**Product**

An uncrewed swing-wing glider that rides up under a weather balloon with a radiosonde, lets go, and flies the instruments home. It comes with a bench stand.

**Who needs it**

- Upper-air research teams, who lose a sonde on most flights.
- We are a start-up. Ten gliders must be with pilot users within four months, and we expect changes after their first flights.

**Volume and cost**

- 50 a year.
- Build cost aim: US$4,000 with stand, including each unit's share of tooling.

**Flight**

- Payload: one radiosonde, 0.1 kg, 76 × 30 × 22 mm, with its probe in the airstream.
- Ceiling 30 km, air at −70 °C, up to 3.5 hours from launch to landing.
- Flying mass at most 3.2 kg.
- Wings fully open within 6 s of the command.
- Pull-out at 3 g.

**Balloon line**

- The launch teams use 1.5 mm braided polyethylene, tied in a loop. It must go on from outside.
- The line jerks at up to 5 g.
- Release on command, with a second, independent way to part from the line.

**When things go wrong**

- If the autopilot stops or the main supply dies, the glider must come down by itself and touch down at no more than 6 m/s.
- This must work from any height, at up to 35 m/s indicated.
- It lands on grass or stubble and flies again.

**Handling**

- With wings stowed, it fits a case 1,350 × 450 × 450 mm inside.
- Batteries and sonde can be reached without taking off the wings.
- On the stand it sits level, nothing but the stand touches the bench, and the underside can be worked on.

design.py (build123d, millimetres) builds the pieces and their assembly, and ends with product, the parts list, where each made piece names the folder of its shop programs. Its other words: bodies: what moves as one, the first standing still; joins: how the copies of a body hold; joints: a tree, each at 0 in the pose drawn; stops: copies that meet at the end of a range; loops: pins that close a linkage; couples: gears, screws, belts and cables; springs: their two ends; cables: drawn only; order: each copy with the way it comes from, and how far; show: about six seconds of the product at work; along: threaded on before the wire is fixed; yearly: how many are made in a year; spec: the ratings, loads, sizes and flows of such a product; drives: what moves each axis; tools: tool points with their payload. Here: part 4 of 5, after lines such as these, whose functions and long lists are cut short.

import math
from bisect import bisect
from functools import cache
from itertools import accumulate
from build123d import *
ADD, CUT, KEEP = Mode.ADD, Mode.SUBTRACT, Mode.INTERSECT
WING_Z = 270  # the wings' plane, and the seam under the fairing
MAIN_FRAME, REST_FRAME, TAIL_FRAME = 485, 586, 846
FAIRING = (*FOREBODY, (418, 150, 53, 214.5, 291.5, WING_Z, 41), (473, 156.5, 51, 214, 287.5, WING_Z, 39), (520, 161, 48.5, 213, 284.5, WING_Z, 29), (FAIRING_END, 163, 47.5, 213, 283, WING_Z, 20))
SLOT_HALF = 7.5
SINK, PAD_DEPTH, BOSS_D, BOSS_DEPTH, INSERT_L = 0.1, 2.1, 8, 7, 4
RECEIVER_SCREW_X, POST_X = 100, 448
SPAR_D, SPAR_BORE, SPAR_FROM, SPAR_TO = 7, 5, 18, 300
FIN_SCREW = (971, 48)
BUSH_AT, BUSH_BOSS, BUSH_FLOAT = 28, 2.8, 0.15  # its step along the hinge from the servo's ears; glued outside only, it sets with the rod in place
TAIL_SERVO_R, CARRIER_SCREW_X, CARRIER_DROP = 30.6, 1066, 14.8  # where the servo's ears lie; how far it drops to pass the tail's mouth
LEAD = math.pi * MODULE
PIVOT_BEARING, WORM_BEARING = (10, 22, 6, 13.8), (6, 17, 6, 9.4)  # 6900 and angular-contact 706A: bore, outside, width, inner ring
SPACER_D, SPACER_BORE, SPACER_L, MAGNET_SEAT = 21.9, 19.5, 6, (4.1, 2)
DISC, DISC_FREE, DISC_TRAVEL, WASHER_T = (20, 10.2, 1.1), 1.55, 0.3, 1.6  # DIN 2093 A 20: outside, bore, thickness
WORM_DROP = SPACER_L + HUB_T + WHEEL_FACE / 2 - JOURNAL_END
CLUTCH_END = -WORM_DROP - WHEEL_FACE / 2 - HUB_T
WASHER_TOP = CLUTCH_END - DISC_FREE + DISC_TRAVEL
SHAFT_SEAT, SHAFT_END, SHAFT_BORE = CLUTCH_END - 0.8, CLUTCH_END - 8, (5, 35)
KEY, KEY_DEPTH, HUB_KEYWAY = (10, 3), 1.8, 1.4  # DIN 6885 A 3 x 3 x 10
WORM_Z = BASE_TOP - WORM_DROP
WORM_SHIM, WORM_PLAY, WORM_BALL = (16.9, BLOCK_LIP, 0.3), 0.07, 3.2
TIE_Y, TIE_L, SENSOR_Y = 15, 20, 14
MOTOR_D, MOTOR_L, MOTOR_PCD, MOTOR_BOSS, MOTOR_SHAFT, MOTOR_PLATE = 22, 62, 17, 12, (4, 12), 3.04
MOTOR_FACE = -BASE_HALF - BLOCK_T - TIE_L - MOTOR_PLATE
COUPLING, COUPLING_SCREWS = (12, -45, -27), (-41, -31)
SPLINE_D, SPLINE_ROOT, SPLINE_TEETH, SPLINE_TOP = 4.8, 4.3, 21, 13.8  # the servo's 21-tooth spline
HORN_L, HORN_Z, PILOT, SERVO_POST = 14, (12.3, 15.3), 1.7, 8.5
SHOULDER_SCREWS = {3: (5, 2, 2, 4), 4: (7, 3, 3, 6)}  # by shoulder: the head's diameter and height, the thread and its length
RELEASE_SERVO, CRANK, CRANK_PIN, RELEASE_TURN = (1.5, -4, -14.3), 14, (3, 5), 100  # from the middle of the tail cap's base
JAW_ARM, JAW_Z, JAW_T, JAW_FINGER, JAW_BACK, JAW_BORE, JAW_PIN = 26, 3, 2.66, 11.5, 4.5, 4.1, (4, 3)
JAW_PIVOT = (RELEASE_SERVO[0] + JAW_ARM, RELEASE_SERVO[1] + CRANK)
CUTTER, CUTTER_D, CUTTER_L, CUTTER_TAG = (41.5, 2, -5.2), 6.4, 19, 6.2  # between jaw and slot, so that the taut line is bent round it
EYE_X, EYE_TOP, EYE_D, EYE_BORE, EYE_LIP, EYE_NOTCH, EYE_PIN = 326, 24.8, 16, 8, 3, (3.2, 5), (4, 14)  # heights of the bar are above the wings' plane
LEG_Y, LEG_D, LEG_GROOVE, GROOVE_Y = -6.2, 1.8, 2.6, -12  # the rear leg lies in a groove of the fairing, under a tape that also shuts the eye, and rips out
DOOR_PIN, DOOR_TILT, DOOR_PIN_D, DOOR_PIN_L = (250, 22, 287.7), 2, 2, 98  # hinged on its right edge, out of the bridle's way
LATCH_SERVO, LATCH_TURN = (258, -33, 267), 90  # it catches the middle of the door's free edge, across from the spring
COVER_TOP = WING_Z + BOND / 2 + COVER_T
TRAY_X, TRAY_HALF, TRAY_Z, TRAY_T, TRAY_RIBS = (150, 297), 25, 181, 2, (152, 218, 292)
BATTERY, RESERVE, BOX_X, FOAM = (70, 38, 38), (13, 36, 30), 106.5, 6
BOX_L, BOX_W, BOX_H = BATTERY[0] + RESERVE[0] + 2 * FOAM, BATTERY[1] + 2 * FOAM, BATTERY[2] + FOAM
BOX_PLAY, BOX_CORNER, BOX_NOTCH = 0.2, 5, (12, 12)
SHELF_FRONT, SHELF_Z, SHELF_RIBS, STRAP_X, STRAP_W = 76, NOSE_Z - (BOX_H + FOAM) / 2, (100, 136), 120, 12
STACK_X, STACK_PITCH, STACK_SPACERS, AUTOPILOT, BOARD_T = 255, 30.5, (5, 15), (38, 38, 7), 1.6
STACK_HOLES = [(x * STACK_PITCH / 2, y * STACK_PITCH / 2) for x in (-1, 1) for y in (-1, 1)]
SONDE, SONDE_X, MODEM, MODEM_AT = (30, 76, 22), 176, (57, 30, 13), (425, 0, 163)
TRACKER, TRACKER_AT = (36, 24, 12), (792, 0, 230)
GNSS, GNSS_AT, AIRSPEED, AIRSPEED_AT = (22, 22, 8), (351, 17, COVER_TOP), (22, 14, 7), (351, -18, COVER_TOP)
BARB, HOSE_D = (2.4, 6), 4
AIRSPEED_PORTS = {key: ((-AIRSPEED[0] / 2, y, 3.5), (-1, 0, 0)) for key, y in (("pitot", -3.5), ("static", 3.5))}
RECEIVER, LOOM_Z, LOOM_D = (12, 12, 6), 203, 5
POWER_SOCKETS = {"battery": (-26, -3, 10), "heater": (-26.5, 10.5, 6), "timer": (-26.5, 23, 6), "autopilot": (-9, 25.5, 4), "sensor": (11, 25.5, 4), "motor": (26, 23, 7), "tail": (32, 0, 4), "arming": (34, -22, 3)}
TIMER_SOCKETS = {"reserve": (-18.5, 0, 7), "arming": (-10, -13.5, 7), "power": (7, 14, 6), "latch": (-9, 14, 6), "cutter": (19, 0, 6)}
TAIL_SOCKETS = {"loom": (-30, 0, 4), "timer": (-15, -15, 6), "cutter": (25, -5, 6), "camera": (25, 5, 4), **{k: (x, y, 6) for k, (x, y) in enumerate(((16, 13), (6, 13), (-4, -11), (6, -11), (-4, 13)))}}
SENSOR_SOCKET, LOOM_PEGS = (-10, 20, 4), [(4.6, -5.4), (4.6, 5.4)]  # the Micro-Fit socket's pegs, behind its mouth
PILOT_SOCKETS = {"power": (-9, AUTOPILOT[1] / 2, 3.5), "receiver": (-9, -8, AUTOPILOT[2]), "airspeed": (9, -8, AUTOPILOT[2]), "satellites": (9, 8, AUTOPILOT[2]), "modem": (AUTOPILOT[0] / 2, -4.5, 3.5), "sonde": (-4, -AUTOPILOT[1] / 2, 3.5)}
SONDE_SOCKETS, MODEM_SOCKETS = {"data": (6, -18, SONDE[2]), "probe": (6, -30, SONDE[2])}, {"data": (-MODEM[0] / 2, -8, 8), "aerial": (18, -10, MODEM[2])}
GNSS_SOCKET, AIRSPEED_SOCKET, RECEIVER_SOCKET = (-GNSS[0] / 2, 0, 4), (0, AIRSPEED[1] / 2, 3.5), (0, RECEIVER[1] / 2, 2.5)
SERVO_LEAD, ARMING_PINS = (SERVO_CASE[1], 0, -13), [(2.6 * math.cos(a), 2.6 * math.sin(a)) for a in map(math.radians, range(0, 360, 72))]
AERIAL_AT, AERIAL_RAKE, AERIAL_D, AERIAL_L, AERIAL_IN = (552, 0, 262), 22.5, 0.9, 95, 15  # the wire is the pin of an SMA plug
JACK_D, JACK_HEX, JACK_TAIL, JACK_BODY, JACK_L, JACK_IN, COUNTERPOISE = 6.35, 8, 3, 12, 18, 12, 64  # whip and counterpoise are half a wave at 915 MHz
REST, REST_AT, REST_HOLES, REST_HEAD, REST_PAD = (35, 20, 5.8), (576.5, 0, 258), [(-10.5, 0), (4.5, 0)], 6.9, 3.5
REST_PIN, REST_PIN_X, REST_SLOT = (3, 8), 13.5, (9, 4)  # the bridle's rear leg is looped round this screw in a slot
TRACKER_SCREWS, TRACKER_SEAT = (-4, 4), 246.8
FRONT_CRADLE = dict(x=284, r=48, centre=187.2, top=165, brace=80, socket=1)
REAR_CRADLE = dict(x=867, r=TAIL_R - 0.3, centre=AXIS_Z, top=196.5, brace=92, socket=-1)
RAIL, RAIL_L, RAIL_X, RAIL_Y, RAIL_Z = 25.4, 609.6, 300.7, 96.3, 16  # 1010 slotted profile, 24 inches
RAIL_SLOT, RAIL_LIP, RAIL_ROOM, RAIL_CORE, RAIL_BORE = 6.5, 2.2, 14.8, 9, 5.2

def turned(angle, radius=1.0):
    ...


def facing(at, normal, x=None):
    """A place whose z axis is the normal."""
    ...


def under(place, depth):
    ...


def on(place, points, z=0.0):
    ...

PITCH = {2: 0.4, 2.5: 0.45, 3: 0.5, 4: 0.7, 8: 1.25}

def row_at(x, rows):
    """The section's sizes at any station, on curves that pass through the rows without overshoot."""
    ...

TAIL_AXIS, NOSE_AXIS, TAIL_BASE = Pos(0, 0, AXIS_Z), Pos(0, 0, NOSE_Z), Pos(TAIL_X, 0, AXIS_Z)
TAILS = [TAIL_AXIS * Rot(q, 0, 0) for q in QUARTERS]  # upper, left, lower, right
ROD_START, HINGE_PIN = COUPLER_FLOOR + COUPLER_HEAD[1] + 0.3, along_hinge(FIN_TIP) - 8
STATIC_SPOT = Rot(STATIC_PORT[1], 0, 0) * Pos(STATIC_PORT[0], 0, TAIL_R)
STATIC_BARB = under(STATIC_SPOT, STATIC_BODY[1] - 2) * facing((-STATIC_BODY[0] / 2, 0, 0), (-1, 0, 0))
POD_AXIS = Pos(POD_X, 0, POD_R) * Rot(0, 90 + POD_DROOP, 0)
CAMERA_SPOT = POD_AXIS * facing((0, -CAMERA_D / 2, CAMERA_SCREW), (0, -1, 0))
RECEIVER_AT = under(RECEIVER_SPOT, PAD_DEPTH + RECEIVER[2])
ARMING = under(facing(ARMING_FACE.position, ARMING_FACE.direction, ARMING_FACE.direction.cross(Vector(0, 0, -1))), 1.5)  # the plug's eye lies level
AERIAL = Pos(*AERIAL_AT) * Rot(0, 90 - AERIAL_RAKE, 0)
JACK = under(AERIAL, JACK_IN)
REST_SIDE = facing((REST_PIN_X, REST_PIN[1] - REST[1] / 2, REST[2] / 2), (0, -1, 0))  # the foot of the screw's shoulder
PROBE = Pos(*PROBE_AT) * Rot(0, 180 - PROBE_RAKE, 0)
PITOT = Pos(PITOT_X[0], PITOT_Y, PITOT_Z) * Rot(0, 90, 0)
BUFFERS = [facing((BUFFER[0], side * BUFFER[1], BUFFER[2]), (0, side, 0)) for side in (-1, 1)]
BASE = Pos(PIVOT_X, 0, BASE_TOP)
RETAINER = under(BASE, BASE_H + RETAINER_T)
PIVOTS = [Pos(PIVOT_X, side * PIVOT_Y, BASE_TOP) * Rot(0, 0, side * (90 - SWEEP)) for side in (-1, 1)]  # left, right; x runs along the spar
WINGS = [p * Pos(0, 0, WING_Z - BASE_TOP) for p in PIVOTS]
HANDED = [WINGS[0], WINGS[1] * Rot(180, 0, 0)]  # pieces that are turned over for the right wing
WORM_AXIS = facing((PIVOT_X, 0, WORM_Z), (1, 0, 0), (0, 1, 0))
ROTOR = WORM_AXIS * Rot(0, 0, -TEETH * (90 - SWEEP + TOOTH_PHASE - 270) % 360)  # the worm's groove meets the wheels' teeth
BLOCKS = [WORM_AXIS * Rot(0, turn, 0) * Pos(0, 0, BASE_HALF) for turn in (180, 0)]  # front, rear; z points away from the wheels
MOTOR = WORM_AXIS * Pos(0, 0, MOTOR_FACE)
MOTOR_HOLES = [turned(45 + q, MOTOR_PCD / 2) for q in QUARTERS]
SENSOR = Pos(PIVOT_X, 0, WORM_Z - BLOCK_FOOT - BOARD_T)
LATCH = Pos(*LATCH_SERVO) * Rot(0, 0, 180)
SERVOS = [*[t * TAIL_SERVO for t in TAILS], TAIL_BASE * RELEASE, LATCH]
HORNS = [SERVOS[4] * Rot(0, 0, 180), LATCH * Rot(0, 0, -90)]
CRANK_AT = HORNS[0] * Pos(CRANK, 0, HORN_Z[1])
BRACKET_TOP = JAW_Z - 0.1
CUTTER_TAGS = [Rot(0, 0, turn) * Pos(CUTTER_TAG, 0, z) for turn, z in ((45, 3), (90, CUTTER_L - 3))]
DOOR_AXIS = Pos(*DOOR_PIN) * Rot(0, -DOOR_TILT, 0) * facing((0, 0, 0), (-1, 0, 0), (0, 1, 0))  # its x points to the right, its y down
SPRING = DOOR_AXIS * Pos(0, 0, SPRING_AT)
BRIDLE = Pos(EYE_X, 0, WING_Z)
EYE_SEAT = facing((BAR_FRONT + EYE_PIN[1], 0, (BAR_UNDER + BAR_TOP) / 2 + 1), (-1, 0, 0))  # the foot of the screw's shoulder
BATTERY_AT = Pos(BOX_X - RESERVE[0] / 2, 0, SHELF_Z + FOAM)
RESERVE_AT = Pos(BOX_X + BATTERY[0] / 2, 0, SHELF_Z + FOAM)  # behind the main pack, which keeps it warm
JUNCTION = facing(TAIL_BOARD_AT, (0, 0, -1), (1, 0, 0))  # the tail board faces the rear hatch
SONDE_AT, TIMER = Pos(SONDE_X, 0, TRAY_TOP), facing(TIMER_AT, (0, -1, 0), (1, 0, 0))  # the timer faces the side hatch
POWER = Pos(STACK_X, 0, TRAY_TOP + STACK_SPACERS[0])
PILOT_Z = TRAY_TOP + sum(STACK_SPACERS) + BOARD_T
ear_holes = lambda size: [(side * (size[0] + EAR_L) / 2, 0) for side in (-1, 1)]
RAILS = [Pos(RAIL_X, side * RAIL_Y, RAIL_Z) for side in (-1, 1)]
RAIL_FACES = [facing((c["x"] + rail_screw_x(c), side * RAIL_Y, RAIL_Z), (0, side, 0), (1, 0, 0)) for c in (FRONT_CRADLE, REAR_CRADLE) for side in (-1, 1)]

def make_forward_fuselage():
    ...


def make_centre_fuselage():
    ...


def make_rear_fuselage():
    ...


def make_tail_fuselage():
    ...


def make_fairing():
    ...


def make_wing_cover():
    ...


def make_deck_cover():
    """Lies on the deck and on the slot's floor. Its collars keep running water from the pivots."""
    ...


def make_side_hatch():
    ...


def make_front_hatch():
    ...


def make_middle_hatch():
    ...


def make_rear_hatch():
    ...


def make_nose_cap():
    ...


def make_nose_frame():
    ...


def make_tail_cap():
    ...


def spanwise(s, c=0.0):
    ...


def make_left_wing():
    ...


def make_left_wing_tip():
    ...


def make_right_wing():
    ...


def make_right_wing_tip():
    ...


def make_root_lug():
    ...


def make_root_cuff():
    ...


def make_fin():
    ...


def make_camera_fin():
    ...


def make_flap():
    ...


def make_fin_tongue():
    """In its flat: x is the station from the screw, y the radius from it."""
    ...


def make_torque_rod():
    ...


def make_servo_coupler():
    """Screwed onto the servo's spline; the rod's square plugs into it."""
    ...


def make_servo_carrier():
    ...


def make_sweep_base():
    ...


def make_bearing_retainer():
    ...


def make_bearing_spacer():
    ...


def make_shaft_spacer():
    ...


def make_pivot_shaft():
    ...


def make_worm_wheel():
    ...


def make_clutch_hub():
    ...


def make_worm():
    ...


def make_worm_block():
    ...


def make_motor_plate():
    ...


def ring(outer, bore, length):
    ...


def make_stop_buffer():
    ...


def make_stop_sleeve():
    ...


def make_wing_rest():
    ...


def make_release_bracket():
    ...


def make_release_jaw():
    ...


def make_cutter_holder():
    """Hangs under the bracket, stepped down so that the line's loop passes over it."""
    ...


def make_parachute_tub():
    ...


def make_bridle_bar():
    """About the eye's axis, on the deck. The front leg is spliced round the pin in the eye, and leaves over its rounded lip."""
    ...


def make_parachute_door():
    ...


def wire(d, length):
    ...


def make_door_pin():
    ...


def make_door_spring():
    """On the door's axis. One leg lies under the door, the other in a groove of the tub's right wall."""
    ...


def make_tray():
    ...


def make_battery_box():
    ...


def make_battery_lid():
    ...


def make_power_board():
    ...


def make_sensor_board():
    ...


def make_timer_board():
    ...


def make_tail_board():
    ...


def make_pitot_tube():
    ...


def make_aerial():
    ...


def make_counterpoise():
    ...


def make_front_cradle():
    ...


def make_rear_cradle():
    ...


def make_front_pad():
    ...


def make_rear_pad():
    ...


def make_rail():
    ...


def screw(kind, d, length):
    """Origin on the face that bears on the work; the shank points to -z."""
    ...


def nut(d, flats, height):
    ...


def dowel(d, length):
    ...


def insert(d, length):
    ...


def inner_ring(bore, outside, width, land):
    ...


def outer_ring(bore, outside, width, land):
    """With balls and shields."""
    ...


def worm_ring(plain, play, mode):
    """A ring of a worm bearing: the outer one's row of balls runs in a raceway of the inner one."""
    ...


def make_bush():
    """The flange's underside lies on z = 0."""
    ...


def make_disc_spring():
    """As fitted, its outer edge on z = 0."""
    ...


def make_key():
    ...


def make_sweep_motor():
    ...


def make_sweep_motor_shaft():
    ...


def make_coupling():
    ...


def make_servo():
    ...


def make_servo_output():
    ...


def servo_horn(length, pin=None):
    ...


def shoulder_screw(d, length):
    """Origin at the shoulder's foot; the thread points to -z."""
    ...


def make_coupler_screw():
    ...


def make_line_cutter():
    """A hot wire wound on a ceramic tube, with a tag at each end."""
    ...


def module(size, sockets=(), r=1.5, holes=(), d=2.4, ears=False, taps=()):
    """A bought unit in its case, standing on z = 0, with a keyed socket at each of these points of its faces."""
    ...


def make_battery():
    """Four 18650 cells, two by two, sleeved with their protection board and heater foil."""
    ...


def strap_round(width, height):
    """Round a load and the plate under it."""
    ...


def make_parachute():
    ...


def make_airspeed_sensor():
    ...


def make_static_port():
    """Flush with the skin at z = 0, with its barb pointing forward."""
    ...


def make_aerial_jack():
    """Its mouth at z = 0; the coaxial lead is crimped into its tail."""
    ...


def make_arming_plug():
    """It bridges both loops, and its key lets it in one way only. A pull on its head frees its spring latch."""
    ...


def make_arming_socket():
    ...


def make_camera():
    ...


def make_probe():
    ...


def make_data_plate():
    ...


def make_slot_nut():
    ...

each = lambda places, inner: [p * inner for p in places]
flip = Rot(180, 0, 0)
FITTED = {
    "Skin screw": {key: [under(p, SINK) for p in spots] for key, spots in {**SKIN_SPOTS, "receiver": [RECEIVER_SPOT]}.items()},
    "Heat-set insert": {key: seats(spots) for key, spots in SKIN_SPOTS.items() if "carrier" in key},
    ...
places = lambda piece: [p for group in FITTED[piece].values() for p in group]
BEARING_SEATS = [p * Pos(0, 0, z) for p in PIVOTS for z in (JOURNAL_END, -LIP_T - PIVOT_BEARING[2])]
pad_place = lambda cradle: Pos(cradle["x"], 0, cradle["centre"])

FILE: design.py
if __name__ == "__main__":
    copy = lambda part, where: [p * part for p in where]
    assembly = Compound(children=[
        make_forward_fuselage(),  # Forward fuselage-1
        make_centre_fuselage(),  # Centre fuselage-1
        make_rear_fuselage(),  # Rear fuselage-1
        TAIL_AXIS * make_tail_fuselage(),  # Tail fuselage-1
        NOSE_AXIS * make_nose_frame(),  # Nose frame-1
        NOSE_AXIS * make_nose_cap(),  # Nose cap-1
        TAIL_BASE * make_tail_cap(),  # Tail cap-1
        make_fairing(),  # Fairing-1
        make_wing_cover(),  # Wing cover-1
        make_deck_cover(),  # Deck cover-1
        make_side_hatch(),  # Side hatch-1
        make_front_hatch(),  # Front hatch-1
        make_middle_hatch(),  # Middle hatch-1
        make_rear_hatch(),  # Rear hatch-1
        WINGS[0] * make_left_wing(),  # Left wing-1
        WINGS[1] * make_right_wing(),  # Right wing-1
        WINGS[0] * make_left_wing_tip(),  # Left wing tip-1
        WINGS[1] * make_right_wing_tip(),  # Right wing tip-1
        *copy(make_root_lug(), HANDED),  # Root lug
        *copy(make_root_cuff(), HANDED),  # Root cuff
        *copy(ring(SPAR_D, SPAR_BORE, SPAR_TO - SPAR_FROM), each(WINGS, spanwise(SPAR_FROM))),  # Spar
        TAILS[0] * make_camera_fin(),  # Camera fin-1
        *copy(make_fin(), TAILS[1:]),  # Fin
        *copy(make_flap(), TAILS),  # Flap
        *copy(make_fin_tongue(), each(TAILS, Pos(FIN_SCREW[0], 0, FIN_SCREW[1]) * Rot(90, 0, 0))),  # Fin tongue
        *copy(make_torque_rod(), each(SERVOS[:4], Pos(0, 0, ROD_START))),  # Torque rod
        *copy(make_bush(), each(SERVOS[:4], Pos(0, 0, BUSH_AT))),  # Bush
        *copy(make_servo_carrier(), TAILS),  # Servo carrier
        *copy(make_servo(), SERVOS),  # Servo
        *copy(make_servo_output(), [*SERVOS[:4], *HORNS]),  # Servo output
        *copy(make_servo_coupler(), SERVOS[:4]),  # Servo coupler
        *copy(make_coupler_screw(), places("Coupler screw")),  # Coupler screw
        HORNS[0] * servo_horn(CRANK + 2.5, CRANK),  # Release horn-1
        HORNS[1] * servo_horn(HORN_L),  # Servo horn-1
        BASE * make_sweep_base(),  # Sweep base-1
        *copy(outer_ring(*PIVOT_BEARING), BEARING_SEATS),  # Pivot bearing outer
        *copy(inner_ring(*PIVOT_BEARING), BEARING_SEATS),  # Pivot bearing inner
        *copy(make_bearing_spacer(), each(BEARING_SEATS[::2], Pos(0, 0, PIVOT_BEARING[2]))),  # Bearing spacer
        *copy(make_shaft_spacer(), places("Shaft spacer")),  # Shaft spacer
        RETAINER * make_bearing_retainer(),  # Bearing retainer-1
        *copy(make_pivot_shaft(), PIVOTS),  # Pivot shaft
        *copy(make_key(), each(PIVOTS, facing((PIVOT_BEARING[0] / 2 - KEY_DEPTH, 0, -WORM_DROP), (1, 0, 0), (0, 0, 1)))),  # Key
        *copy(make_clutch_hub(), places("Clutch hub")),  # Clutch hub
        *copy(make_worm_wheel(), each(PIVOTS, Pos(0, 0, -WORM_DROP))),  # Worm wheel
        *copy(make_disc_spring(), each(PIVOTS, Pos(0, 0, CLUTCH_END) * flip)),  # Disc spring
        *copy(ring(16, 8.4, WASHER_T), each(PIVOTS, Pos(0, 0, WASHER_TOP - WASHER_T))),  # Shaft washer
        *copy(nut(8, 13, 4), each(PIVOTS, Pos(0, 0, WASHER_TOP - WASHER_T - 4))),  # Shaft nut
        *copy(wire(4, MAGNET_SEAT[1]), each(PIVOTS, Pos(0, 0, SHAFT_END))),  # Encoder magnet
        ROTOR * make_worm(),  # Worm-1
        *copy(make_worm_block(), BLOCKS),  # Worm block
        *copy(worm_ring(outer_ring, 0, ADD), BLOCKS),  # Worm bearing outer
        *copy(worm_ring(inner_ring, 0.05, CUT), each(BLOCKS, Pos(0, 0, -WORM_PLAY / 2))),  # Worm bearing inner
        *copy(ring(*WORM_SHIM), each(BLOCKS, Pos(0, 0, WORM_BEARING[2]))),  # Worm shim
        ROTOR * make_coupling(),  # Coupling-1
        MOTOR * make_motor_plate(),  # Motor plate-1
        *copy(ring(6, 3.2, TIE_L), on(MOTOR, [(-TIE_Y, 0), (TIE_Y, 0)], MOTOR_PLATE)),  # Motor spacer
        MOTOR * make_sweep_motor(),  # Sweep motor-1
        ROTOR * Pos(0, 0, MOTOR_FACE) * make_sweep_motor_shaft(),  # Sweep motor shaft-1
        SENSOR * make_sensor_board(),  # Sensor board-1
        *copy(make_stop_buffer(), BUFFERS),  # Stop buffer
        Pos(POST_X, 0, COVER_TOP - SLOT_HALF) * make_stop_sleeve(),  # Stop sleeve-1
        Pos(*REST_AT) * make_wing_rest(),  # Wing rest-1
        Pos(*REST_AT) * REST_SIDE * shoulder_screw(*REST_PIN),  # Bridle pin-1
        TAIL_BASE * make_release_bracket(),  # Release bracket-1
        TAIL_BASE * Pos(*JAW_PIVOT, JAW_Z) * make_release_jaw(),  # Release jaw-1
        TAIL_BASE * Pos(*JAW_PIVOT, BRACKET_TOP) * shoulder_screw(*JAW_PIN),  # Jaw pivot-1
        CRANK_AT * shoulder_screw(*CRANK_PIN),  # Crank pin-1
        TAIL_BASE * make_cutter_holder(),  # Cutter holder-1
        TAIL_BASE * Pos(*CUTTER) * make_line_cutter(),  # Line cutter-1
        TAIL_BASE * under(Pos(*CUTTER), -CUTTER_L) * screw("cap", 2.5, 25),  # Cutter screw-1
        make_parachute_tub(),  # Parachute tub-1
        BRIDLE * make_bridle_bar(),  # Bridle bar-1
        BRIDLE * EYE_SEAT * shoulder_screw(*EYE_PIN),  # Eye pin-1
        make_parachute_door(),  # Parachute door-1
        under(DOOR_AXIS, DOOR_PIN_L / 2) * make_door_pin(),  # Door pin-1
        SPRING * make_door_spring(),  # Door spring-1
        make_parachute(),  # Parachute-1
        Pos(0, 0, TRAY_Z) * make_tray(),  # Tray-1
        Pos(BOX_X, 0, SHELF_Z) * make_battery_box(),  # Battery box-1
        Pos(BOX_X, 0, SHELF_Z + BOX_H) * make_battery_lid(),  # Battery lid-1
        BATTERY_AT * make_battery(),  # Main battery-1
        Pos(STRAP_X, 0, SHELF_Z) * strap_round(BOX_W, BOX_H + FOAM),  # Battery strap-1
        SONDE_AT * Rot(0, 0, 90) * strap_round(SONDE[0], SONDE[2]),  # Sonde strap-1
        POWER * make_power_board(),  # Power board-1
        *copy(ring(6, 3.2, STACK_SPACERS[0]), on(POWER, STACK_HOLES, -STACK_SPACERS[0])),  # Short spacer
        *copy(ring(6, 3.2, STACK_SPACERS[1]), on(POWER, STACK_HOLES, BOARD_T)),  # Long spacer
        Pos(STACK_X, 0, PILOT_Z) * module(AUTOPILOT, PILOT_SOCKETS.values(), 3, STACK_HOLES, 3.2),  # Autopilot-1
        Pos(*GNSS_AT) * module(GNSS, [GNSS_SOCKET]),  # Satellite receiver-1
        Pos(*AIRSPEED_AT) * make_airspeed_sensor(),  # Airspeed sensor-1
        RECEIVER_AT * module(RECEIVER, [RECEIVER_SOCKET], taps=[0]),  # Control receiver-1
        JUNCTION * make_tail_board(),  # Tail board-1
        TIMER * make_timer_board(),  # Timer board-1
        RESERVE_AT * module(RESERVE, r=BOX_CORNER),  # Reserve battery-1
        SONDE_AT * module(SONDE, SONDE_SOCKETS.values(), 3),  # Sonde-1
        Pos(*MODEM_AT) * module(MODEM, MODEM_SOCKETS.values(), 2, ear_holes(MODEM), ears=True),  # Radio modem-1
        Pos(*TRACKER_AT) * module(TRACKER, r=3, taps=TRACKER_SCREWS),  # Tracker-1
        TAILS[0] * POD_AXIS * make_camera(),  # Camera-1
        under(TAILS[0] * CAMERA_SPOT, -4) * screw("set", 2.5, 4),  # Camera screw-1
        ARMING * make_arming_socket(),  # Arming socket-1
        under(ARMING, 5.5) * nut(12, 14, 3),  # Arming nut-1
        ARMING * make_arming_plug(),  # Arming plug-1
        TAIL_AXIS * STATIC_SPOT * make_static_port(),  # Static port-1
        PITOT * make_pitot_tube(),  # Pitot tube-1
        under(AERIAL, AERIAL_IN) * make_aerial(),  # Aerial-1
        JACK * make_aerial_jack(),  # Aerial jack-1
        JACK * Pos((JACK_TAIL + AERIAL_D) / 2, 0, -JACK_BODY - COUNTERPOISE) * make_counterpoise(),  # Counterpoise-1
        PROBE * make_probe(),  # Sonde probe-1
        make_data_plate(),  # Data plate-1
        Pos(FRONT_CRADLE["x"], 0, 0) * make_front_cradle(),  # Front cradle-1
        Pos(REAR_CRADLE["x"], 0, 0) * make_rear_cradle(),  # Rear cradle-1
        pad_place(FRONT_CRADLE) * make_front_pad(),  # Front pad-1
        pad_place(REAR_CRADLE) * make_rear_pad(),  # Rear pad-1
        *copy(make_rail(), RAILS),  # Rail
        *copy(make_slot_nut(), RAIL_FACES),  # Slot nut
        *copy(screw("set", 4, 10), places("Rail screw")),  # Rail screw
        *copy(screw("csk", 2.5, 6), places("Skin screw")),  # Skin screw
        *copy(screw("csk", 2.5, 10), places("Long skin screw")),  # Long skin screw
        *copy(insert(2.5, INSERT_L), places("Insert")),  # Insert
        *copy(insert(2.5, INSERT_L), places("Heat-set insert")),  # Heat-set insert
        *copy(insert(4, 8), places("Base insert")),  # Base insert
        *copy(screw("button", 4, 10), places("Base screw")),  # Base screw
        *copy(screw("button", 2.5, 6), places("Button screw")),  # Button screw
        *copy(screw("button", 2.5, 10), places("Buffer screw")),  # Buffer screw
        *copy(screw("button", 4, 20), places("Bridle screw")),  # Bridle screw
        *copy(nut(4, 7, 5), places("Bridle nut")),  # Bridle nut
        *copy(screw("csk", 3, 16), places("Rest screw")),  # Rest screw
        *copy(screw("button", 2.5, 8), places("Tracker screw")),  # Tracker screw
        *copy(screw("tapping", 2.2, 6.5), places("Tapping screw")),  # Tapping screw
        *copy(screw("tapping", 2.2, 9.5), places("Servo screw")),  # Servo screw
        *copy(screw("cap", 3, 12), places("Cap screw")),  # Cap screw
        *copy(screw("cap", 3, 30), places("Tie screw")),  # Tie screw
        *copy(screw("cap", 3, 35), places("Stack screw")),  # Stack screw
        *copy(nut(3, 5.5, 4), places("Stack nut")),  # Stack nut
        *copy(screw("pan", 2, 5), places("Horn screw")),  # Horn screw
        *copy(screw("set", 3, 4), places("Coupling screw")),  # Coupling screw
        *copy(dowel(3, 12), places("Dowel")),  # Dowel
        *copy(dowel(2, 12), places("Pin")),  # Pin
    ])


# ================================================================ the product
def fitted(piece, *keys):
    """(name, place) of the copies of a small part that belong to these keys."""
    copies = [(key, p) for key, group in FITTED[piece].items() for p in group]
    return [(f"{piece}-{k}", p) for k, (key, p) in enumerate(copies, 1) if key in keys]


def names(piece, *keys):
    return [name for name, _ in fitted(piece, *keys)]


def xyz(vector):
    return [round(v, 4) for v in vector]


def way(place, axis=(0, 0, 1)):
    return xyz((place * Pos(*axis)).position - place.position)


def put(copies, toward=None, travel=30, **more):
    step = {"put": [copies] if isinstance(copies, str) else list(copies), **more}
    return {**step, "from": list(toward), "travel": travel} if toward else step


def drive(piece, *keys, travel=14):
    """Each along its own axis."""
    return [put(name, way(p), travel) for name, p in fitted(piece, *keys)]


def group(name, *steps):
    return {"group": name, "steps": list(steps)}


def made(folder, material="resin", finish="white paint", **more):
    return {"folder": folder, "material": material, "finish": finish, **more}


def bought(name, grams=None, finish=None, material=None, **more):
    return {key: value for key, value in {"bought": name, "grams": grams, "finish": finish, "material": material, **more}.items() if value is not None}


def thread(d, start, end, male=False, pitch=None):
    return {"male": male, "d": d, "pitch": pitch or PITCH[d], "from": list(start), "to": list(end)}


def shoulder_piece(d, length, grams):
    *_, size, reach = SHOULDER_SCREWS[d]
    return bought(f"shoulder screw {d} x {length}, M{size}, stainless", grams, STEEL, "stainless steel 304", threads=[thread(size, (0, 0, 0), (0, 0, -reach), male=True)])


def hinge(name, moves, place, limits=None, axis=(0, 0, 1), **more):
    return {"name": name, "type": "hinge", "on": "airframe", "moves": moves, "at": xyz(place.position), "axis": way(place, axis), **({"range": limits} if limits else {}), **more}


UP, DOWN, FORE, AFT, LEFT = (0, 0, 1), (0, 0, -1), (-1, 0, 0), (1, 0, 0), (0, -1, 0)
ORANGE, STEEL, ALLOY = "#f4621c paint", "stainless steel", "aluminium 6061-T6"
SIDES, FLAPS = ("Left", "Right"), ("upper rudder", "left elevon", "lower rudder", "right elevon")
FINS = ["Camera fin-1", "Fin-1", "Fin-2", "Fin-3"]
SERVO = "digital micro servo 23 x 12, metal gears, ball-raced, low-temperature grease, 7.4 V, 0.4 N m"
GEAR_MOTOR = "planetary gear motor 22 mm, low-temperature grease, 6 V, 120 rpm, 0.6 N m, 2.2 A"
WORM_UNIT = "angular-contact ball bearing 706A, 6 x 17 x 6"
ARMING_UNIT = "keyed push-pull panel socket 12 mm with bridging plug, grip head and lanyard eye, 5 poles, 8 A"
MOTOR_TORQUE, MOTOR_RPM, WORM_EFFICIENCY = 0.6, 120, 0.2  # the worm's efficiency when it is cold
WING_LIFT = 40  # newtons on each wing in a pull-out at 3 g
# The parachute may open at any height, at 35 m/s indicated. Reefed, it pulls with 400 N at most, even in thin air that doesn't slow the glider while it fills.
# The front leg takes the first snatch, and its anchor bears the whole canopy's drag, should the reefing fail.
OPENING_SHOCK, FULL_DRAG = 400, 1300
BELLY_LANDING, FIN_LANDING = 900, 200  # newtons at 5 m/s, on grass or stubble that gives 60; the glider has no skid

PIECES = {
    "Forward fuselage": made("forward_fuselage"),
    "Centre fuselage": made("centre_fuselage"),
    "Rear fuselage": made("rear_fuselage"),
    "Tail fuselage": made("tail_fuselage"),
    "Nose frame": made("nose_frame", finish="white plastic"),
    "Nose cap": made("nose_cap", finish=ORANGE),
    "Tail cap": made("tail_cap", finish=ORANGE),
    "Fairing": made("fairing"),
    "Wing cover": made("wing_cover"),
    "Deck cover": made("deck_cover"),
    "Side hatch": made("side_hatch"),
    "Front hatch": made("front_hatch"),
    "Middle hatch": made("middle_hatch"),
    "Rear hatch": made("rear_hatch"),
    "Left wing": made("left_wing", finish=ORANGE),
    "Right wing": made("right_wing", finish=ORANGE),
    "Left wing tip": made("left_wing_tip", finish=ORANGE),
    "Right wing tip": made("right_wing_tip", finish=ORANGE),
    "Root lug": made("root_lug", "aluminium 7075-T6", "dark grey anodised aluminium"),
    "Root cuff": made("root_cuff", finish=ORANGE),
    "Camera fin": made("camera_fin"),
    "Fin": made("fin"),
    "Flap": made("flap", finish=ORANGE),
    "Fin tongue": made("fin_tongue", ALLOY, "aluminium"),
    "Torque rod": made("torque_rod", "aluminium 7075-T6", "aluminium"),
    "Servo coupler": made("servo_coupler", "aluminium 7075-T6", "aluminium"),
    "Servo carrier": made("servo_carrier", "ASA", "grey plastic"),
    "Sweep base": made("sweep_base", ALLOY, "black anodised aluminium"),
    "Bearing spacer": made("bearing_spacer", ALLOY, "aluminium"),
    "Shaft spacer": made("shaft_spacer", ALLOY, "aluminium"),
    "Bearing retainer": made("bearing_retainer", ALLOY, "aluminium"),
    "Clutch hub": made("clutch_hub", "aluminium 7075-T6", "dark grey anodised aluminium"),
    "Pivot shaft": made("pivot_shaft", "stainless steel 303", STEEL),
    "Worm wheel": made("worm_wheel", "phosphor bronze", "bronze"),
    "Worm": made("worm", "stainless steel 420", STEEL),
    "Worm block": made("worm_block", ALLOY, "black anodised aluminium"),
    "Motor plate": made("motor_plate", ALLOY, "aluminium"),
    "Sensor board": made("sensor_board", "FR4", "green"),
    "Power board": made("power_board", "FR4", "green"),
    "Timer board": made("timer_board", "FR4", "green"),
    "Tail board": made("tail_board", "FR4", "green"),
    "Stop buffer": made("stop_buffer", "silicone", "black rubber"),
    "Stop sleeve": made("stop_sleeve", "silicone", "black rubber"),
    "Wing rest": made("wing_rest", ALLOY, "aluminium"),
    "Release bracket": made("release_bracket", "aluminium 5052-H32", "aluminium"),
    "Release jaw": made("release_jaw", "stainless steel 420", STEEL),
    "Cutter holder": made("cutter_holder", ALLOY, "aluminium"),
    "Parachute tub": made("parachute_tub", "ASA", "grey plastic"),
    "Parachute door": made("parachute_door"),
    "Bridle bar": made("bridle_bar", "aluminium 7075-T6", "anodised aluminium"),
    "Door pin": made("door_pin", "stainless spring steel 301", STEEL),
    "Door spring": made("door_spring", "stainless spring steel 301", STEEL),
    "Tray": made("tray", "phenolic laminate", "brown plastic"),
    "Battery box": made("battery_box", "foam", "white foam"),
    "Battery lid": made("battery_lid", "foam", "white foam"),
    "Pitot tube": made("pitot_tube", "brass C260", "brass"),
    "Aerial": made("aerial", "stainless spring steel 301", STEEL),
    "Counterpoise": made("counterpoise", "brass C260", "brass"),
    "Front cradle": made("front_cradle", "PETG", "#ff8c1a plastic"),
    "Rear cradle": made("rear_cradle", "PETG", "#ff8c1a plastic"),
    "Front pad": made("front_pad", "foam", "black foam"),
    "Rear pad": made("rear_pad", "foam", "black foam"),
    "Rail": made("rail", "aluminium 6063-T6", "aluminium"),
    "Spar": bought("pultruded carbon fibre tube 7 x 5", 8, "black plastic", "carbon fibre"),
    "Bush": bought("solid flanged plain bush 4 x 5.5 x 4, flange 8, dry-running polyamide, bore 4.08 as supplied", 0.1, "dark grey plastic", "PA6"),
    "Servo": bought(SERVO, 15, "black plastic", "PA6-GF30"),
    "Servo output": bought(SERVO, 0.7, "brass", "brass", threads=[thread(2, (0, 0, SPLINE_TOP), (0, 0, SPLINE_TOP - 4.5))]),
    "Coupler screw": bought("small-head socket screw M2 x 4, head 3 x 1.2, stainless", 0.15, STEEL, "stainless steel 304", threads=[thread(2, (0, 0, 0), (0, 0, -4), male=True)]),
    "Servo horn": bought("aluminium servo horn, 21-tooth spline, 14 mm", 0.8, "red anodised aluminium", "aluminium"),
    "Release horn": bought("aluminium servo horn, 21-tooth spline, M2 hole at 14 mm", 0.9, "red anodised aluminium", "aluminium", threads=[thread(2, (CRANK, 0, HORN_Z[1]), (CRANK, 0, HORN_Z[0]))]),
    "Pivot bearing outer": bought("BEARING 6900"),
    "Pivot bearing inner": bought("BEARING 6900"),
    "Worm bearing outer": bought(WORM_UNIT, 4.3, "ground steel", "bearing steel 100Cr6"),
    "Worm bearing inner": bought(WORM_UNIT, 1.5, "ground steel", "bearing steel 100Cr6"),
    "Worm shim": bought("laminated peel shim ring 14 x 16.9 x 0.6 in layers of 0.025, stainless, peeled to fit", 0.17, STEEL, "stainless steel 304"),
    "Disc spring": bought("stainless disc spring 20 x 10.2 x 1.1, 1370 N at 0.3 of travel", 2, STEEL, "stainless spring steel 301"),
    "Key": bought("parallel key DIN6885 A 3 x 3 x 10, steel C45", 0.7, "bright steel", "steel C45"),
    "Shaft washer": bought("ISO7089 M8", finish=STEEL),
    "Shaft nut": bought("ISO4035 M8", finish=STEEL),  # not magnetic, beside the encoder
    "Encoder magnet": bought("MAGNET 4x2"),  # the kind that is magnetised across its diameter
    "Coupling": bought("set-screw shaft coupling 4 to 6 mm, 12 x 18", 4.5, "aluminium", "aluminium", threads=[thread(3, (0, -COUPLING[0] / 2, z), (0, -r, z)) for z, r in zip(COUPLING_SCREWS, (2, 3))]),
    "Motor spacer": bought("aluminium round spacer M3 x 20, plain, outside 6", 1.1, "aluminium", "aluminium"),
    "Short spacer": bought("aluminium round spacer M3 x 5, plain, outside 6", 0.3, "aluminium", "aluminium"),
    "Long spacer": bought("aluminium round spacer M3 x 15, plain, outside 6", 0.8, "aluminium", "aluminium"),
    "Sweep motor": bought(GEAR_MOTOR, 93, "steel", "steel", threads=[thread(2.5, (x, y, 0), (x, y, -4)) for x, y in MOTOR_HOLES]),
    "Sweep motor shaft": bought(GEAR_MOTOR, 2, "steel", "steel C45"),
    "Jaw pivot": shoulder_piece(*JAW_PIN, 1.5),
    "Crank pin": shoulder_piece(*CRANK_PIN, 0.6),
    "Bridle pin": shoulder_piece(*REST_PIN, 0.8),
    "Eye pin": shoulder_piece(*EYE_PIN, 2.3),
    "Line cutter": bought("open-wound nichrome heating element on a ceramic tube, 3.6 ohm, 7.4 V 15 W, 900 C, with crimp tags", 1.6, "white ceramic", "ceramic"),
    "Cutter screw": bought("ISO4762 M2.5x25", finish=STEEL),
    "Parachute": bought("annular parachute 1.0 m, drag coefficient 2.2, reefed to a quarter by a 4 s delay cutter, packed, with spring pilot chute and 3 kN aramid bridle", 82, "orange fabric", "fabric"),
    "Main battery": bought("lithium-ion battery pack 7.4 V 7 Ah with protection, thermistor and self-limiting heater foil", 200, "blue plastic", "cells"),
    "Reserve battery": bought("lithium polymer battery pack 7.4 V 0.45 Ah, 5 A, with protection and thermistor", 24, "silver plastic", "cells"),
    "Battery strap": bought("hook-and-loop strap 12 x 250", 2, "black fabric", "fabric"),
    "Sonde strap": bought("hook-and-loop strap 12 x 150", 1.2, "black fabric", "fabric"),
    "Autopilot": bought("autopilot module, two attitude sensors, barometer and log, 30.5 mm pattern, 5 V 0.3 A", 16, "black plastic", "ABS"),
    "Satellite receiver": bought("dual GNSS receiver module with patch antenna, 5 V 0.05 A", 11, "black plastic", "ABS"),
    "Airspeed sensor": bought("digital airspeed sensor module, 5 V 0.005 A", 4, "black plastic", "ABS"),
    "Control receiver": bought("manual-control receiver module 2.4 GHz with chip aerial, 5 V 0.03 A", 2, "black plastic", "ABS", threads=[thread(2.5, (0, 0, RECEIVER[2]), (0, 0, RECEIVER[2] - 5))]),
    "Sonde": bought("radiosonde module with its own cells", 85, "white plastic", "ABS"),
    "Sonde probe": bought("temperature and humidity probe 4 mm, heated", 1, "white plastic", "ABS"),
    "Radio modem": bought("telemetry and control radio modem 915 MHz, 5 V 0.5 A", 18, "aluminium", "aluminium"),
    "Tracker": bought("satellite tracker with its own cell", 18, "black plastic", "ABS", threads=[thread(2.5, (x, 0, TRACKER[2]), (x, 0, TRACKER[2] - 5)) for x in TRACKER_SCREWS]),
    "Camera": bought("bullet camera module 11 mm with recorder, 5 V 0.2 A", 5, "black plastic", "aluminium"),
    "Camera screw": bought("ISO4026 M2.5x4", finish=STEEL),
    "Arming socket": bought(ARMING_UNIT, 6, "chrome", "brass", threads=[thread(12, (0, 0, 0), (0, 0, -12), male=True, pitch=1)]),
    "Arming nut": bought("panel nut M12 x 1, 14 across flats", 1.5, "chrome", "brass", threads=[thread(12, (0, 0, 0), (0, 0, 3), pitch=1)]),
    "Arming plug": bought(ARMING_UNIT, 2, "chrome", "PA6"),
    "Static port": bought("flush static port elbow 3.6 mm, barb for 2 mm hose", 1.2, "brass", "brass"),
    "Aerial jack": bought("SMA jack, crimped to 1.8 mm coaxial lead", 3, "brass", "brass"),
    "Data plate": bought("self-adhesive aluminium foil data plate", 1.5, "grey aluminium", "aluminium"),
    "Slot nut": bought("slide-in T-slot nut M4 for 1010 profile", 4, "zinc steel", "mild steel", threads=[thread(4, (0, 0, RAIL / 2 - 1), (0, 0, RAIL / 2 - RAIL_LIP - 2.8))]),
    **{name: bought(size, finish=STEEL) for name, size in {
        "Rail screw": "ISO4026 M4x10", "Skin screw": "ISO10642 M2.5x6", "Long skin screw": "ISO10642 M2.5x10", "Base screw": "ISO7380 M4x10",
        "Button screw": "ISO7380 M2.5x6", "Buffer screw": "ISO7380 M2.5x10", "Bridle screw": "ISO7380 M4x20", "Bridle nut": "ISO10511 M4", "Tapping screw": "TAPPING 2.2x6.5", "Servo screw": "TAPPING 2.2x9.5",
        "Cap screw": "ISO4762 M3x12", "Tie screw": "ISO4762 M3x30", "Stack screw": "ISO4762 M3x35", "Stack nut": "ISO10511 M3", "Horn screw": "ISO7045 M2x5",
        "Coupling screw": "ISO4026 M3x4", "Rest screw": "ISO10642 M3x16", "Dowel": "ISO2338 3x12", "Pin": "ISO2338 2x12"}.items()},
    "Tracker screw": bought("ISO7380 M2.5x8", finish="blackened steel"),
    "Heat-set insert": bought("INSERT M2.5x4"),
    "Insert": bought("grooved bond-in threaded insert M2.5, 3.5 x 4", 0.16, "brass", "brass", threads=[thread(2.5, (0, 0, 0), (0, 0, -INSERT_L))]),
    "Base insert": bought("grooved bond-in threaded insert M4, 5 x 8", 0.5, "brass", "brass", threads=[thread(4, (0, 0, 0), (0, 0, -8))]),
}

BODIES = {
    "airframe": ["Forward fuselage-1"],
    **{f"{side.lower()} wing": [
        f"{side} wing-1", f"{side} wing tip-1", *names("Clutch hub", f"upper {k}", f"lower {k}"), *names("Shaft spacer", f"upper {k}", f"lower {k}"),
        *[f"{piece}-{k + 1}" for piece in ("Root lug", "Root cuff", "Spar", "Pivot shaft", "Key", "Worm wheel", "Disc spring", "Shaft washer", "Shaft nut", "Encoder magnet")],
        f"Pivot bearing inner-{2 * k + 1}", f"Pivot bearing inner-{2 * k + 2}",
        *names("Cap screw", f"lug {k}"), *names("Dowel", f"shaft {k}", f"wing {k}"), *names("Pin", f"tip {k}")] for k, side in enumerate(SIDES)},
    "worm": ["Worm-1", "Coupling-1", "Sweep motor shaft-1", "Worm bearing inner-1", "Worm bearing inner-2", *names("Coupling screw", "motor", "worm")],
    **{flap: [f"{piece}-{k}" for piece in ("Flap", "Torque rod", "Servo coupler", "Coupler screw", "Servo output")] for k, flap in enumerate(FLAPS, 1)},
    "release horn": ["Servo output-5", "Release horn-1", "Horn screw-1", "Crank pin-1"],
    "jaw": ["Release jaw-1"],
    "latch horn": ["Servo output-6", "Servo horn-1", "Horn screw-2"],
    "door": ["Parachute door-1"],
}

INSERT_HOSTS = {
    "Forward fuselage-1": ("fairing", "side", "tray", "tub"), "Centre fuselage-1": ("post", "front", "middle", "buffer"), "Rear fuselage-1": ("rear",),
    "Nose frame-1": ("nose",), "Tail cap-1": ("cap", "bracket"), "Camera fin-1": ("camera",),
}
JOINS = [
    *[[name, host, "glue"] for host, keys in INSERT_HOSTS.items() for name in names("Insert", *keys)],
    *[[name, "Centre fuselage-1", "glue"] for piece in ("Base insert", "Dowel") for name in names(piece, "base")],
    *[[a, b, "glue"] for a, b in (
        ("Centre fuselage-1", "Forward fuselage-1"), ("Rear fuselage-1", "Centre fuselage-1"), ("Tail fuselage-1", "Rear fuselage-1"), ("Nose frame-1", "Forward fuselage-1"),
        ("Wing cover-1", "Fairing-1"), ("Pitot tube-1", "Fairing-1"), ("Door pin-1", "Parachute tub-1"),
        ("Aerial-1", "Centre fuselage-1"), ("Aerial jack-1", "Centre fuselage-1"), ("Data plate-1", "Centre fuselage-1"), ("Sonde probe-1", "Middle hatch-1"), ("Static port-1", "Tail fuselage-1"),
        ("Front pad-1", "Front cradle-1"), ("Rear pad-1", "Rear cradle-1"))],
    ["Counterpoise-1", "Aerial jack-1", "solder"],
    # double-sided tape, which seals the cover and peels off for a change
    *[[a, b, "glue"] for a, b in (("Deck cover-1", "Centre fuselage-1"), ("Satellite receiver-1", "Deck cover-1"), ("Airspeed sensor-1", "Deck cover-1"))],
    # removable threadlocker, which every other screw of the sweep unit, the stops and the release gets too
    *[[f"Shaft nut-{k}", f"Pivot shaft-{k}", "glue"] for k in (1, 2)], *[[name, "Coupling-1", "glue"] for name in names("Coupling screw", "motor", "worm")],
    *[join for k, side in enumerate(SIDES) for join in (
        [f"Spar-{k + 1}", f"Root lug-{k + 1}", "glue"], [f"{side} wing-1", f"Spar-{k + 1}", "glue"], [f"{side} wing tip-1", f"{side} wing-1", "glue"], [f"Root cuff-{k + 1}", f"Root lug-{k + 1}", "glue"],
        [*names("Dowel", f"wing {k}"), f"Root lug-{k + 1}", "press"], [*names("Dowel", f"shaft {k}"), f"Pivot shaft-{k + 1}", "press"],
        *[[name, f"{side} wing-1", "glue"] for name in names("Pin", f"tip {k}")], *[[name, "Sweep base-1", "press"] for name in names("Dowel", f"block {k}")],
        [f"Encoder magnet-{k + 1}", f"Pivot shaft-{k + 1}", "glue"], [f"Worm bearing inner-{k + 1}", "Worm-1", "press"])],
    *[join for k in range(4) for join in (
        [f"Pivot bearing inner-{k + 1}", f"Pivot shaft-{k // 2 + 1}", "press"], [f"Fin tongue-{k + 1}", FINS[k], "glue"], [f"Torque rod-{k + 1}", f"Flap-{k + 1}", "glue"],
        [names("Pin", "hinge")[k], FINS[k], "glue"], [f"Bush-{k + 1}", "Tail fuselage-1", "glue"], [*names("Heat-set insert", f"carrier {k}"), f"Servo carrier-{k + 1}", "press"])],
    ["Stop sleeve-1", "Centre fuselage-1", "press"],
    *[["Battery strap-1", name, "tie"] for name in ("Forward fuselage-1", "Battery box-1", "Battery lid-1")],
    *[["Sonde strap-1", name, "tie"] for name in ("Tray-1", "Sonde-1")],
    ["Parachute-1", "Parachute tub-1", "rests"],
    ["Tail fuselage-1", "Rear pad-1", "rests"],
    ["Forward fuselage-1", "Front pad-1", "rests"],
]


def servo(k, *more):
    """It slides in sideways, so that its lead passes no hole."""
    side = FORE if k == 4 else way(SERVOS[k], (0, 1, 0))
    return [put([f"Servo-{k + 1}", f"Servo output-{k + 1}"], side), *drive("Tapping screw" if k == 4 else "Servo screw", f"servo {k}"), *more]


def bearing(kind, k, toward):
    return put([f"{kind} bearing outer-{k}", f"{kind} bearing inner-{k}"], toward, 50)


def sweep_unit():
    """Each bearing is pressed onto its shaft by its inner ring; the outer rings slide into their seats."""
    steps = [put("Sweep base-1"), *drive("Dowel", "block 0", "block 1")]
    for k in range(2):
        steps += [put(f"Pivot shaft-{k + 1}", UP, 60), *drive("Dowel", f"shaft {k}"), bearing("Pivot", 2 * k + 2, DOWN)]
        steps += [put([*names("Shaft spacer", f"upper {k}"), f"Bearing spacer-{k + 1}"], DOWN, 50), bearing("Pivot", 2 * k + 1, DOWN)]
    steps += [put("Bearing retainer-1", DOWN, 40), *drive("Button screw", "retainer", travel=40)]
    for k, pivot in enumerate(PIVOTS):
        stack = [*names("Clutch hub", f"upper {k}"), f"Worm wheel-{k + 1}", *names("Clutch hub", f"lower {k}"), f"Disc spring-{k + 1}"]
        steps += [put(names("Shaft spacer", f"lower {k}"), DOWN), put(f"Key-{k + 1}", way(pivot, AFT), 10), *[put(name, DOWN) for name in stack]]
    steps += [put("Worm-1", FORE, 50, lead=LEAD, at=xyz(WORM_AXIS.position))]
    for k, outward in enumerate((FORE, AFT)):
        steps += [bearing("Worm", k + 1, outward), put(f"Worm shim-{k + 1}", outward), put(f"Worm block-{k + 1}", outward), *drive("Cap screw", f"block {k}")]
    # Timing: the setting bar holds both shafts while their nuts clamp the meshed wheels.
    steps += [put(f"{piece}-{k}", DOWN) for piece in ("Shaft washer", "Shaft nut", "Encoder magnet") for k in (1, 2)]
    steps += [put("Coupling-1", FORE), *drive("Coupling screw", "worm"), put("Motor spacer-1", FORE), put("Motor spacer-2", FORE), put("@motor", FORE), *drive("Tie screw", "motor", travel=80)]
    return [
        group("motor", put(["Sweep motor-1", "Sweep motor shaft-1"]), put("Motor plate-1", AFT), *drive("Button screw", "motor")),
        group("sweep unit", *steps, *drive("Coupling screw", "motor"), put("Sensor board-1", DOWN), *drive("Button screw", "sensor")),
    ]


def wing(k):
    side, out = SIDES[k], way(WINGS[k], AFT)
    build = [put(f"Root lug-{k + 1}"), put(f"Root cuff-{k + 1}", way(HANDED[k], LEFT)), *drive("Dowel", f"wing {k}"), put(f"Spar-{k + 1}", out, 40), put(f"{side} wing-1", out, 260)]
    return [group(f"{side} wing", *build, *drive("Pin", f"tip {k}"), put(f"{side} wing tip-1", out)), put(f"@{side} wing", UP, 40), *drive("Cap screw", f"lug {k}", travel=30)]


def tail_servo(k):
    inward = [-CARRIER_DROP * v for v in way(TAILS[k])]
    build = servo(k, put(f"Servo coupler-{k + 1}", way(SERVOS[k])), *drive("Coupler screw", f"servo {k}"), *drive("Heat-set insert", f"carrier {k}"))
    return [group(f"tail servo {k + 1}", put(f"Servo carrier-{k + 1}"), *build), put(f"@tail servo {k + 1}", path=[inward, [160, 0, 0]]), *drive("Skin screw", f"carrier {k}")]


def tail_fin(k):
    out = way(SERVOS[k])
    camera = [*drive("Insert", "camera"), put("Camera-1", way(TAILS[0] * POD_AXIS, DOWN)), put("Camera screw-1", LEFT)] if k == 0 else []
    return [
        put(f"Bush-{k + 1}", out),
        group(f"flap {k + 1}", put(f"Flap-{k + 1}"), put(f"Torque rod-{k + 1}", [-v for v in out], 80)), put(f"@flap {k + 1}", out, 40),
        group(f"fin {k + 1}", put(FINS[k]), put(f"Fin tongue-{k + 1}", [-v for v in out], 50), *camera), put(f"@fin {k + 1}", out, 200),
        drive("Long skin screw", "fin")[k], drive("Pin", "hinge", travel=20)[k],
    ]


def hatch(key, *equipment):
    return [group(f"{key} hatch", put(f"{key.capitalize()} hatch-1"), *equipment), put(f"@{key} hatch", DOWN, 70), *drive("Skin screw", key)]


GLIDER = [
    put("Forward fuselage-1"), *drive("Insert", *INSERT_HOSTS["Forward fuselage-1"]),
    group("nose frame", put("Nose frame-1"), *drive("Insert", "nose")), put("@nose frame", FORE),
    put("Centre fuselage-1", AFT), *drive("Insert", *INSERT_HOSTS["Centre fuselage-1"]), *drive("Base insert", "base"), *drive("Dowel", "base"),
    put("Rear fuselage-1", AFT), *drive("Insert", "rear"), put("Tail fuselage-1", AFT),
    put(["Arming socket-1", "Arming plug-1"], way(ARMING)), put("Arming nut-1", path=[way(ARMING, (0, 0, -20)), [-70, 0, 0], [0, -70, 0]]), put("Data plate-1", UP),
    put("Control receiver-1", path=[[0, 0, -20], [-60, 0, 0]]), *drive("Skin screw", "receiver"), put("Tail board-1", DOWN, 80), *drive("Tapping screw", "tail board", travel=80),
    put("Static port-1", path=[way(STATIC_SPOT, (0, 0, -8)), [120, 0, 0]]),
    group("wing rest", put("Wing rest-1"), put("Bridle pin-1", LEFT)), put("@wing rest", UP), *drive("Rest screw", "rest", travel=20), *drive("Stack nut", "rest", travel=100),
    group("aerial feed", put("Aerial jack-1"), put("Counterpoise-1", way(JACK, DOWN))), put("@aerial feed", path=[way(JACK, (0, 0, -10)), [0, 0, -18], [45, 0, 0], [0, 0, -90]]), put("Aerial-1", way(AERIAL)),
    *[put(name, path=[[0, -0.7 * p.position.Y, 0], [0, 0, 30]]) for name, p in fitted("Bridle nut", "bar")],
    *sweep_unit(), put("@sweep unit", UP, 110), *drive("Base screw", "base", travel=30),
    put(["Stop buffer-1", "Stop buffer-2"], UP), *drive("Buffer screw", "buffer", travel=40),
    put("Deck cover-1", UP), put("Satellite receiver-1", UP), put("Airspeed sensor-1", UP), put("Stop sleeve-1", UP),
    group("bridle bar", put("Bridle bar-1"), put("Eye pin-1", FORE)), put("@bridle bar", UP), *drive("Bridle screw", "bar", travel=30),
    *[step for k in range(4) for step in tail_servo(k)],
    *[step for k in range(4) for step in tail_fin(k)],
    group("release", put("Release bracket-1"), put("Cutter holder-1", DOWN), *drive("Button screw", "holder"), put("Line cutter-1", AFT), put("Cutter screw-1", UP),
          *servo(4, put("Release horn-1", UP), *drive("Horn screw", "horn 0")), put("Release jaw-1", UP), put("Jaw pivot-1", UP), *drive("Stack nut", "jaw"), put("Crank pin-1", UP)),
    group("tail cap", put("Tail cap-1"), *drive("Insert", "cap"), *drive("Insert", "bracket", travel=40), put("@release", FORE, 60), *drive("Button screw", "bracket", travel=40)),
    put("@tail cap", AFT, 40), *drive("Skin screw", "cap"),
    put("Timer board-1", LEFT, 120), *drive("Tapping screw", "timer", travel=120),
    group("tray", put("Tray-1"), put([f"Short spacer-{k}" for k in range(1, 5)], UP), put("Power board-1", UP), put([f"Long spacer-{k}" for k in range(1, 5)], UP), put("Autopilot-1", UP),
          *drive("Stack screw", "stack", travel=40), *drive("Stack nut", "stack")),
    put("@tray", path=[[0, 0, 8], [0, -110, 0]]), *drive("Button screw", "tray", travel=120),
    put("Sonde-1", path=[[0, 0, 2], [0, -110, 0]]), put("Sonde strap-1", in_place="wound"),
    group("batteries", put("Battery box-1"), put("Main battery-1", UP, 40), put("Reserve battery-1", UP, 40), put("Battery lid-1", UP)), put("@batteries", FORE, 100), put("Battery strap-1", in_place="wound"),
    put("Tracker-1", DOWN, 80), *drive("Tracker screw", "tracker"),
    *hatch("front", put("Radio modem-1", UP), *drive("Tapping screw", "modem", travel=30)), *hatch("middle", put("Sonde probe-1", way(PROBE))),
    put("Rear hatch-1", DOWN, 70), *drive("Skin screw", "rear"),
    *wing(0), *wing(1),
    group("parachute bay", put("Parachute tub-1"), put("Parachute-1", UP, 60), *servo(5), put("Door spring-1", UP), put("Parachute door-1", UP),
          put("Door pin-1", way(DOOR_AXIS, DOWN), 110), put("Servo horn-1", UP, turn={"at": xyz(LATCH.position), "axis": list(UP), "angle": LATCH_TURN}), *drive("Horn screw", "horn 1")),
    put("@parachute bay", UP, 70), *drive("Button screw", "tub", travel=30),
    group("fairing", put("Fairing-1"), put("Wing cover-1", AFT), put("Pitot tube-1", FORE, 110)), put("@fairing", UP, 40), *drive("Skin screw", "fairing", "post"),
    put("Side hatch-1", LEFT, 50), *drive("Skin screw", "side"), put("Nose cap-1", FORE), *drive("Skin screw", "nose"),
]
ORDER = [
    *[group(f"rail {k}", put(f"Rail-{k}"), put(f"Slot nut-{k}", FORE, 50), put(f"Slot nut-{k + 2}", AFT, 50)) for k in (1, 2)],
    group("glider", *GLIDER),
    put("Front cradle-1"), put("@rail 1", AFT, 60), put("@rail 2", AFT, 60), put("Rear cradle-1", AFT, 60), *drive("Rail screw", "stand"),
    put("Front pad-1", UP, 40), put("Rear pad-1", UP, 40), put("@glider", UP, 200),
]


def lead(d, finish, *corners):
    """A cable along straight runs, bent at four diameters or more."""
    points = [c.position if isinstance(c, Location) else Vector(c) for c in corners]
    runs = [(b - a).normalized() for a, b in zip(points, points[1:])]
    through = [(points[0], runs[0])]
    for corner, before, after in zip(points[1:], runs, runs[1:]):
        reach = max(4 * d * math.tan(math.radians(before.get_angle(after)) / 2), 1.5)
        through += [(corner - before * reach, before), (corner + after * reach, after)]
    return {"d": d, "finish": finish, "through": [["airframe", xyz(p), xyz(v)] for p, v in [*through, (points[-1], runs[-1])]]}


def cores(d, finishes, *corners):
    """A lead of several cores that lie side by side."""
    across = Plane((0, 0, 0), z_dir=(1, 1, 1))
    shifts = [across.from_local_coords(turned(360 * k / len(finishes), 0.58 * d)) for k in range(len(finishes))]
    return [lead(d, finish, *[(c.position if isinstance(c, Location) else Vector(c)) + shift for c in corners]) for finish, shift in zip(finishes, shifts)]


def leave(place, z, dx=0.0, dy=0.0):
    """Two corners: a socket's mouth, and the point above or below it at height z."""
    mouth = place.position + Vector(dx, dy, 0)
    return [mouth, Vector(mouth.X, mouth.Y, z)]


power = lambda key: POWER * Pos(0, 0, BOARD_T) * Pos(*POWER_SOCKETS[key])
timer = lambda key, run=0, dx=0, dy=0: TIMER * Pos(dx, dy, BOARD_T + run) * Pos(*TIMER_SOCKETS[key])
sonde = lambda key: SONDE_AT * Pos(*SONDE_SOCKETS[key])
modem = lambda key: Pos(*MODEM_AT) * Pos(*MODEM_SOCKETS[key])
pilot = lambda key: Pos(STACK_X, 0, PILOT_Z) * Pos(*PILOT_SOCKETS[key])
arming = lambda k, depth=16: ARMING * Pos(*ARMING_PINS[k], -depth)
junction = lambda key: JUNCTION * Pos(0, 0, BOARD_T) * Pos(*TAIL_SOCKETS[key])
to_tail = lambda key, y, z, dy=0: [*leave(junction(key), z, dy=dy), (TAIL_FRAME, y, z)]
to_servo = lambda k, run: [SERVOS[k] * Pos(*SERVO_LEAD) * Pos(run, 0, 0), SERVOS[k] * Pos(*SERVO_LEAD)]
bight = lambda y, z, dy: [(1000, y, z), (1000, y + dy, z), (955, y + dy, z), (955, y + 2 * dy, z)]  # slack, so that the tail cap comes off with its leads on
from_battery = lambda y: [BATTERY_AT * Pos(BATTERY[0] / 2 + run, y, BATTERY[2] - 5.5) for run in (0, 30)]
off_deck = lambda at, socket, z: [Pos(*at) * Pos(*socket), *leave(Pos(*at) * Pos(*socket), z, dx=-8)]
airspeed_barb = lambda key, run=0: Pos(*AIRSPEED_AT) * facing(*AIRSPEED_PORTS[key]) * Pos(0, 0, BARB[1] + run)
AIRSPEED_PLUG = Pos(*AIRSPEED_AT) * Pos(*AIRSPEED_SOCKET)
static_barb = lambda run=0: TAIL_AXIS * STATIC_BARB * Pos(0, 0, BARB[1] + run)
cutter_tag = lambda k, dy=0, dz=0: TAIL_BASE * Pos(*CUTTER) * Pos(0, dy, dz) * CUTTER_TAGS[k]
in_groove = lambda x: (x, GROOVE_Y, row_at(x, FAIRING)[4] - LEG_GROOVE + LEG_D / 2 + 0.1)
EYE_CORD = WING_Z + EYE_TOP - EYE_NOTCH[1] + LEG_D / 2 + 0.3
MOTOR_END = under(MOTOR, MOTOR_L + 4).position.X
RED, BLACK, GREY = "red rubber", "black rubber", "grey rubber"
PAIR, SERVO_CORES, DATA_CORES = (RED, BLACK), (RED, "brown rubber", "orange rubber"), (RED, BLACK, GREY)

# Rails
#   VBAT   7.4 V from the main battery through an 8 A fuse and the arming plug, 6 A at the peak: pulling the plug switches everything off.
#          Sweep motor, each tail servo, the battery heater (0.5 A, Q1) and the timer board have a resettable fuse of their own.
#   +5V    U1, 2 A: autopilot 0.3 A, modem 0.5 A, camera 0.2 A, satellite and control receivers, airspeed and sweep sensors 0.1 A
#   RESERVE  7.4 V from the reserve battery through the plug's second loop and a 4 A fuse. The timer board takes VBAT or RESERVE through two diodes,
#          and feeds the parachute's latch servo and the line cutter from whichever lives.
#   The charger plugs in where the arming plug was; the socket's fifth pole is its return. A flight of 3.5 hours takes 43 of the battery's 52 Wh.
# Sweep motor: H-bridge Q2 to Q5 with gate driver U2, by the two motor leads; pulsed at 80% for its 6 V. The worm locks itself, so there is no brake lead.
# An encoder under each pivot (I2C, sensor lead) ends the wings' travel; beyond it the rubber stops meet, and the clutches slip.
# Four flap servos and the release servo: autopilot PWM 1 to 5, by the loom, the tail board and a three-core lead each. In the climb the flaps are kept moving, for warmth.
# Latch servo: PWM 6, through the timer board. The flight loop makes these pulses, 50 a second on the balloon's line and 100 after release, and the timer listens:
#   when they stop, it opens the door at once, before the glider gathers speed, and then cuts the line; after two hours on the line it cuts only; after a release it never cuts.
# Line cutter, 1.7 A and 10 W after the losses in its leads, for 90 s: Q1 of the timer board, by its lead to the tail board and two wires from there.
#   The balloon's line is 1.5 mm braided polyethylene, which melts at 145 C: from -70 C the cutter is there in 45 s, and near 300 C when it is switched off.
# Sonde and tracker have their own cells. All boards are coated.
CABLES = [
    *[lead(1.8, colour, *from_battery(y), (190, y + dy / 2, 221), *leave(power("battery"), 221, dy=dy)[::-1]) for colour, y, dy in ((RED, -4.5, -2.5), (BLACK, -2.4, 2.5))],
    lead(1.8, GREY, *from_battery(-0.3), (190, 3, 219), *leave(power("heater"), 219)[::-1]),  # heater and thermistor
    *[lead(1.4, colour, *[RESERVE_AT * Pos(RESERVE[0] / 2 + run, y, RESERVE[2] - 2) for run in (0, 18)], timer("reserve", 14, dy=dy), timer("reserve", dy=dy)) for colour, y, dy in ((RED, 2.2, -1.25), (BLACK, 4.2, 1.25))],
    *[lead(1.8, colour, *[power("arming") * Pos(run, dy, 0) for run in (0, 14)], arming(k, 42), arming(k)) for colour, k, dy in ((RED, 2, -3.5), (RED, 3, 0), (BLACK, 4, 3.5))],
    *[lead(1.2, RED, timer("arming", dx=dx), timer("arming", 7, dx), (225, 35, z), (305, 35, z), (340, 5, z - 8), arming(k, 25), arming(k)) for k, dx, z in ((0, -1.25, 189), (1, 1.25, 192))],
    *[lead(1.4, colour, *leave(power("motor"), WORM_Z - 14, dy=dy), (MOTOR_END - 14, y, WORM_Z), (MOTOR_END, y, WORM_Z)) for colour, y, dy in ((RED, 7, 1.25), (BLACK, -7, -1.25))],
    *cores(0.9, DATA_CORES, *leave(power("sensor"), 208), (300, 28, 208), (360, 22, 194), *leave(SENSOR * Pos(*SENSOR_SOCKET[:2], -SENSOR_SOCKET[2]), 194)[::-1]),
    *cores(1, DATA_CORES, *leave(power("autopilot"), PILOT_Z + 3.5), pilot("power")),
    *cores(1, SERVO_CORES, *leave(power("timer"), 206), timer("power", 14), timer("power")),
    *cores(0.9, SERVO_CORES, timer("latch"), timer("latch", 14), (232, 10, 233), (238, LATCH_SERVO[1], 233), *to_servo(5, 13)),
    *cores(0.8, DATA_CORES, RECEIVER_AT * Pos(*RECEIVER_SOCKET), RECEIVER_AT * Pos(*RECEIVER_SOCKET) * Pos(0, 10, 0), (160, -12, 255), (180, -12, 226), *leave(pilot("receiver"), 226)[::-1]),
    *cores(0.8, DATA_CORES, *off_deck(GNSS_AT, GNSS_SOCKET, 250), (300, 17, 232), *leave(pilot("satellites"), 232)[::-1]),
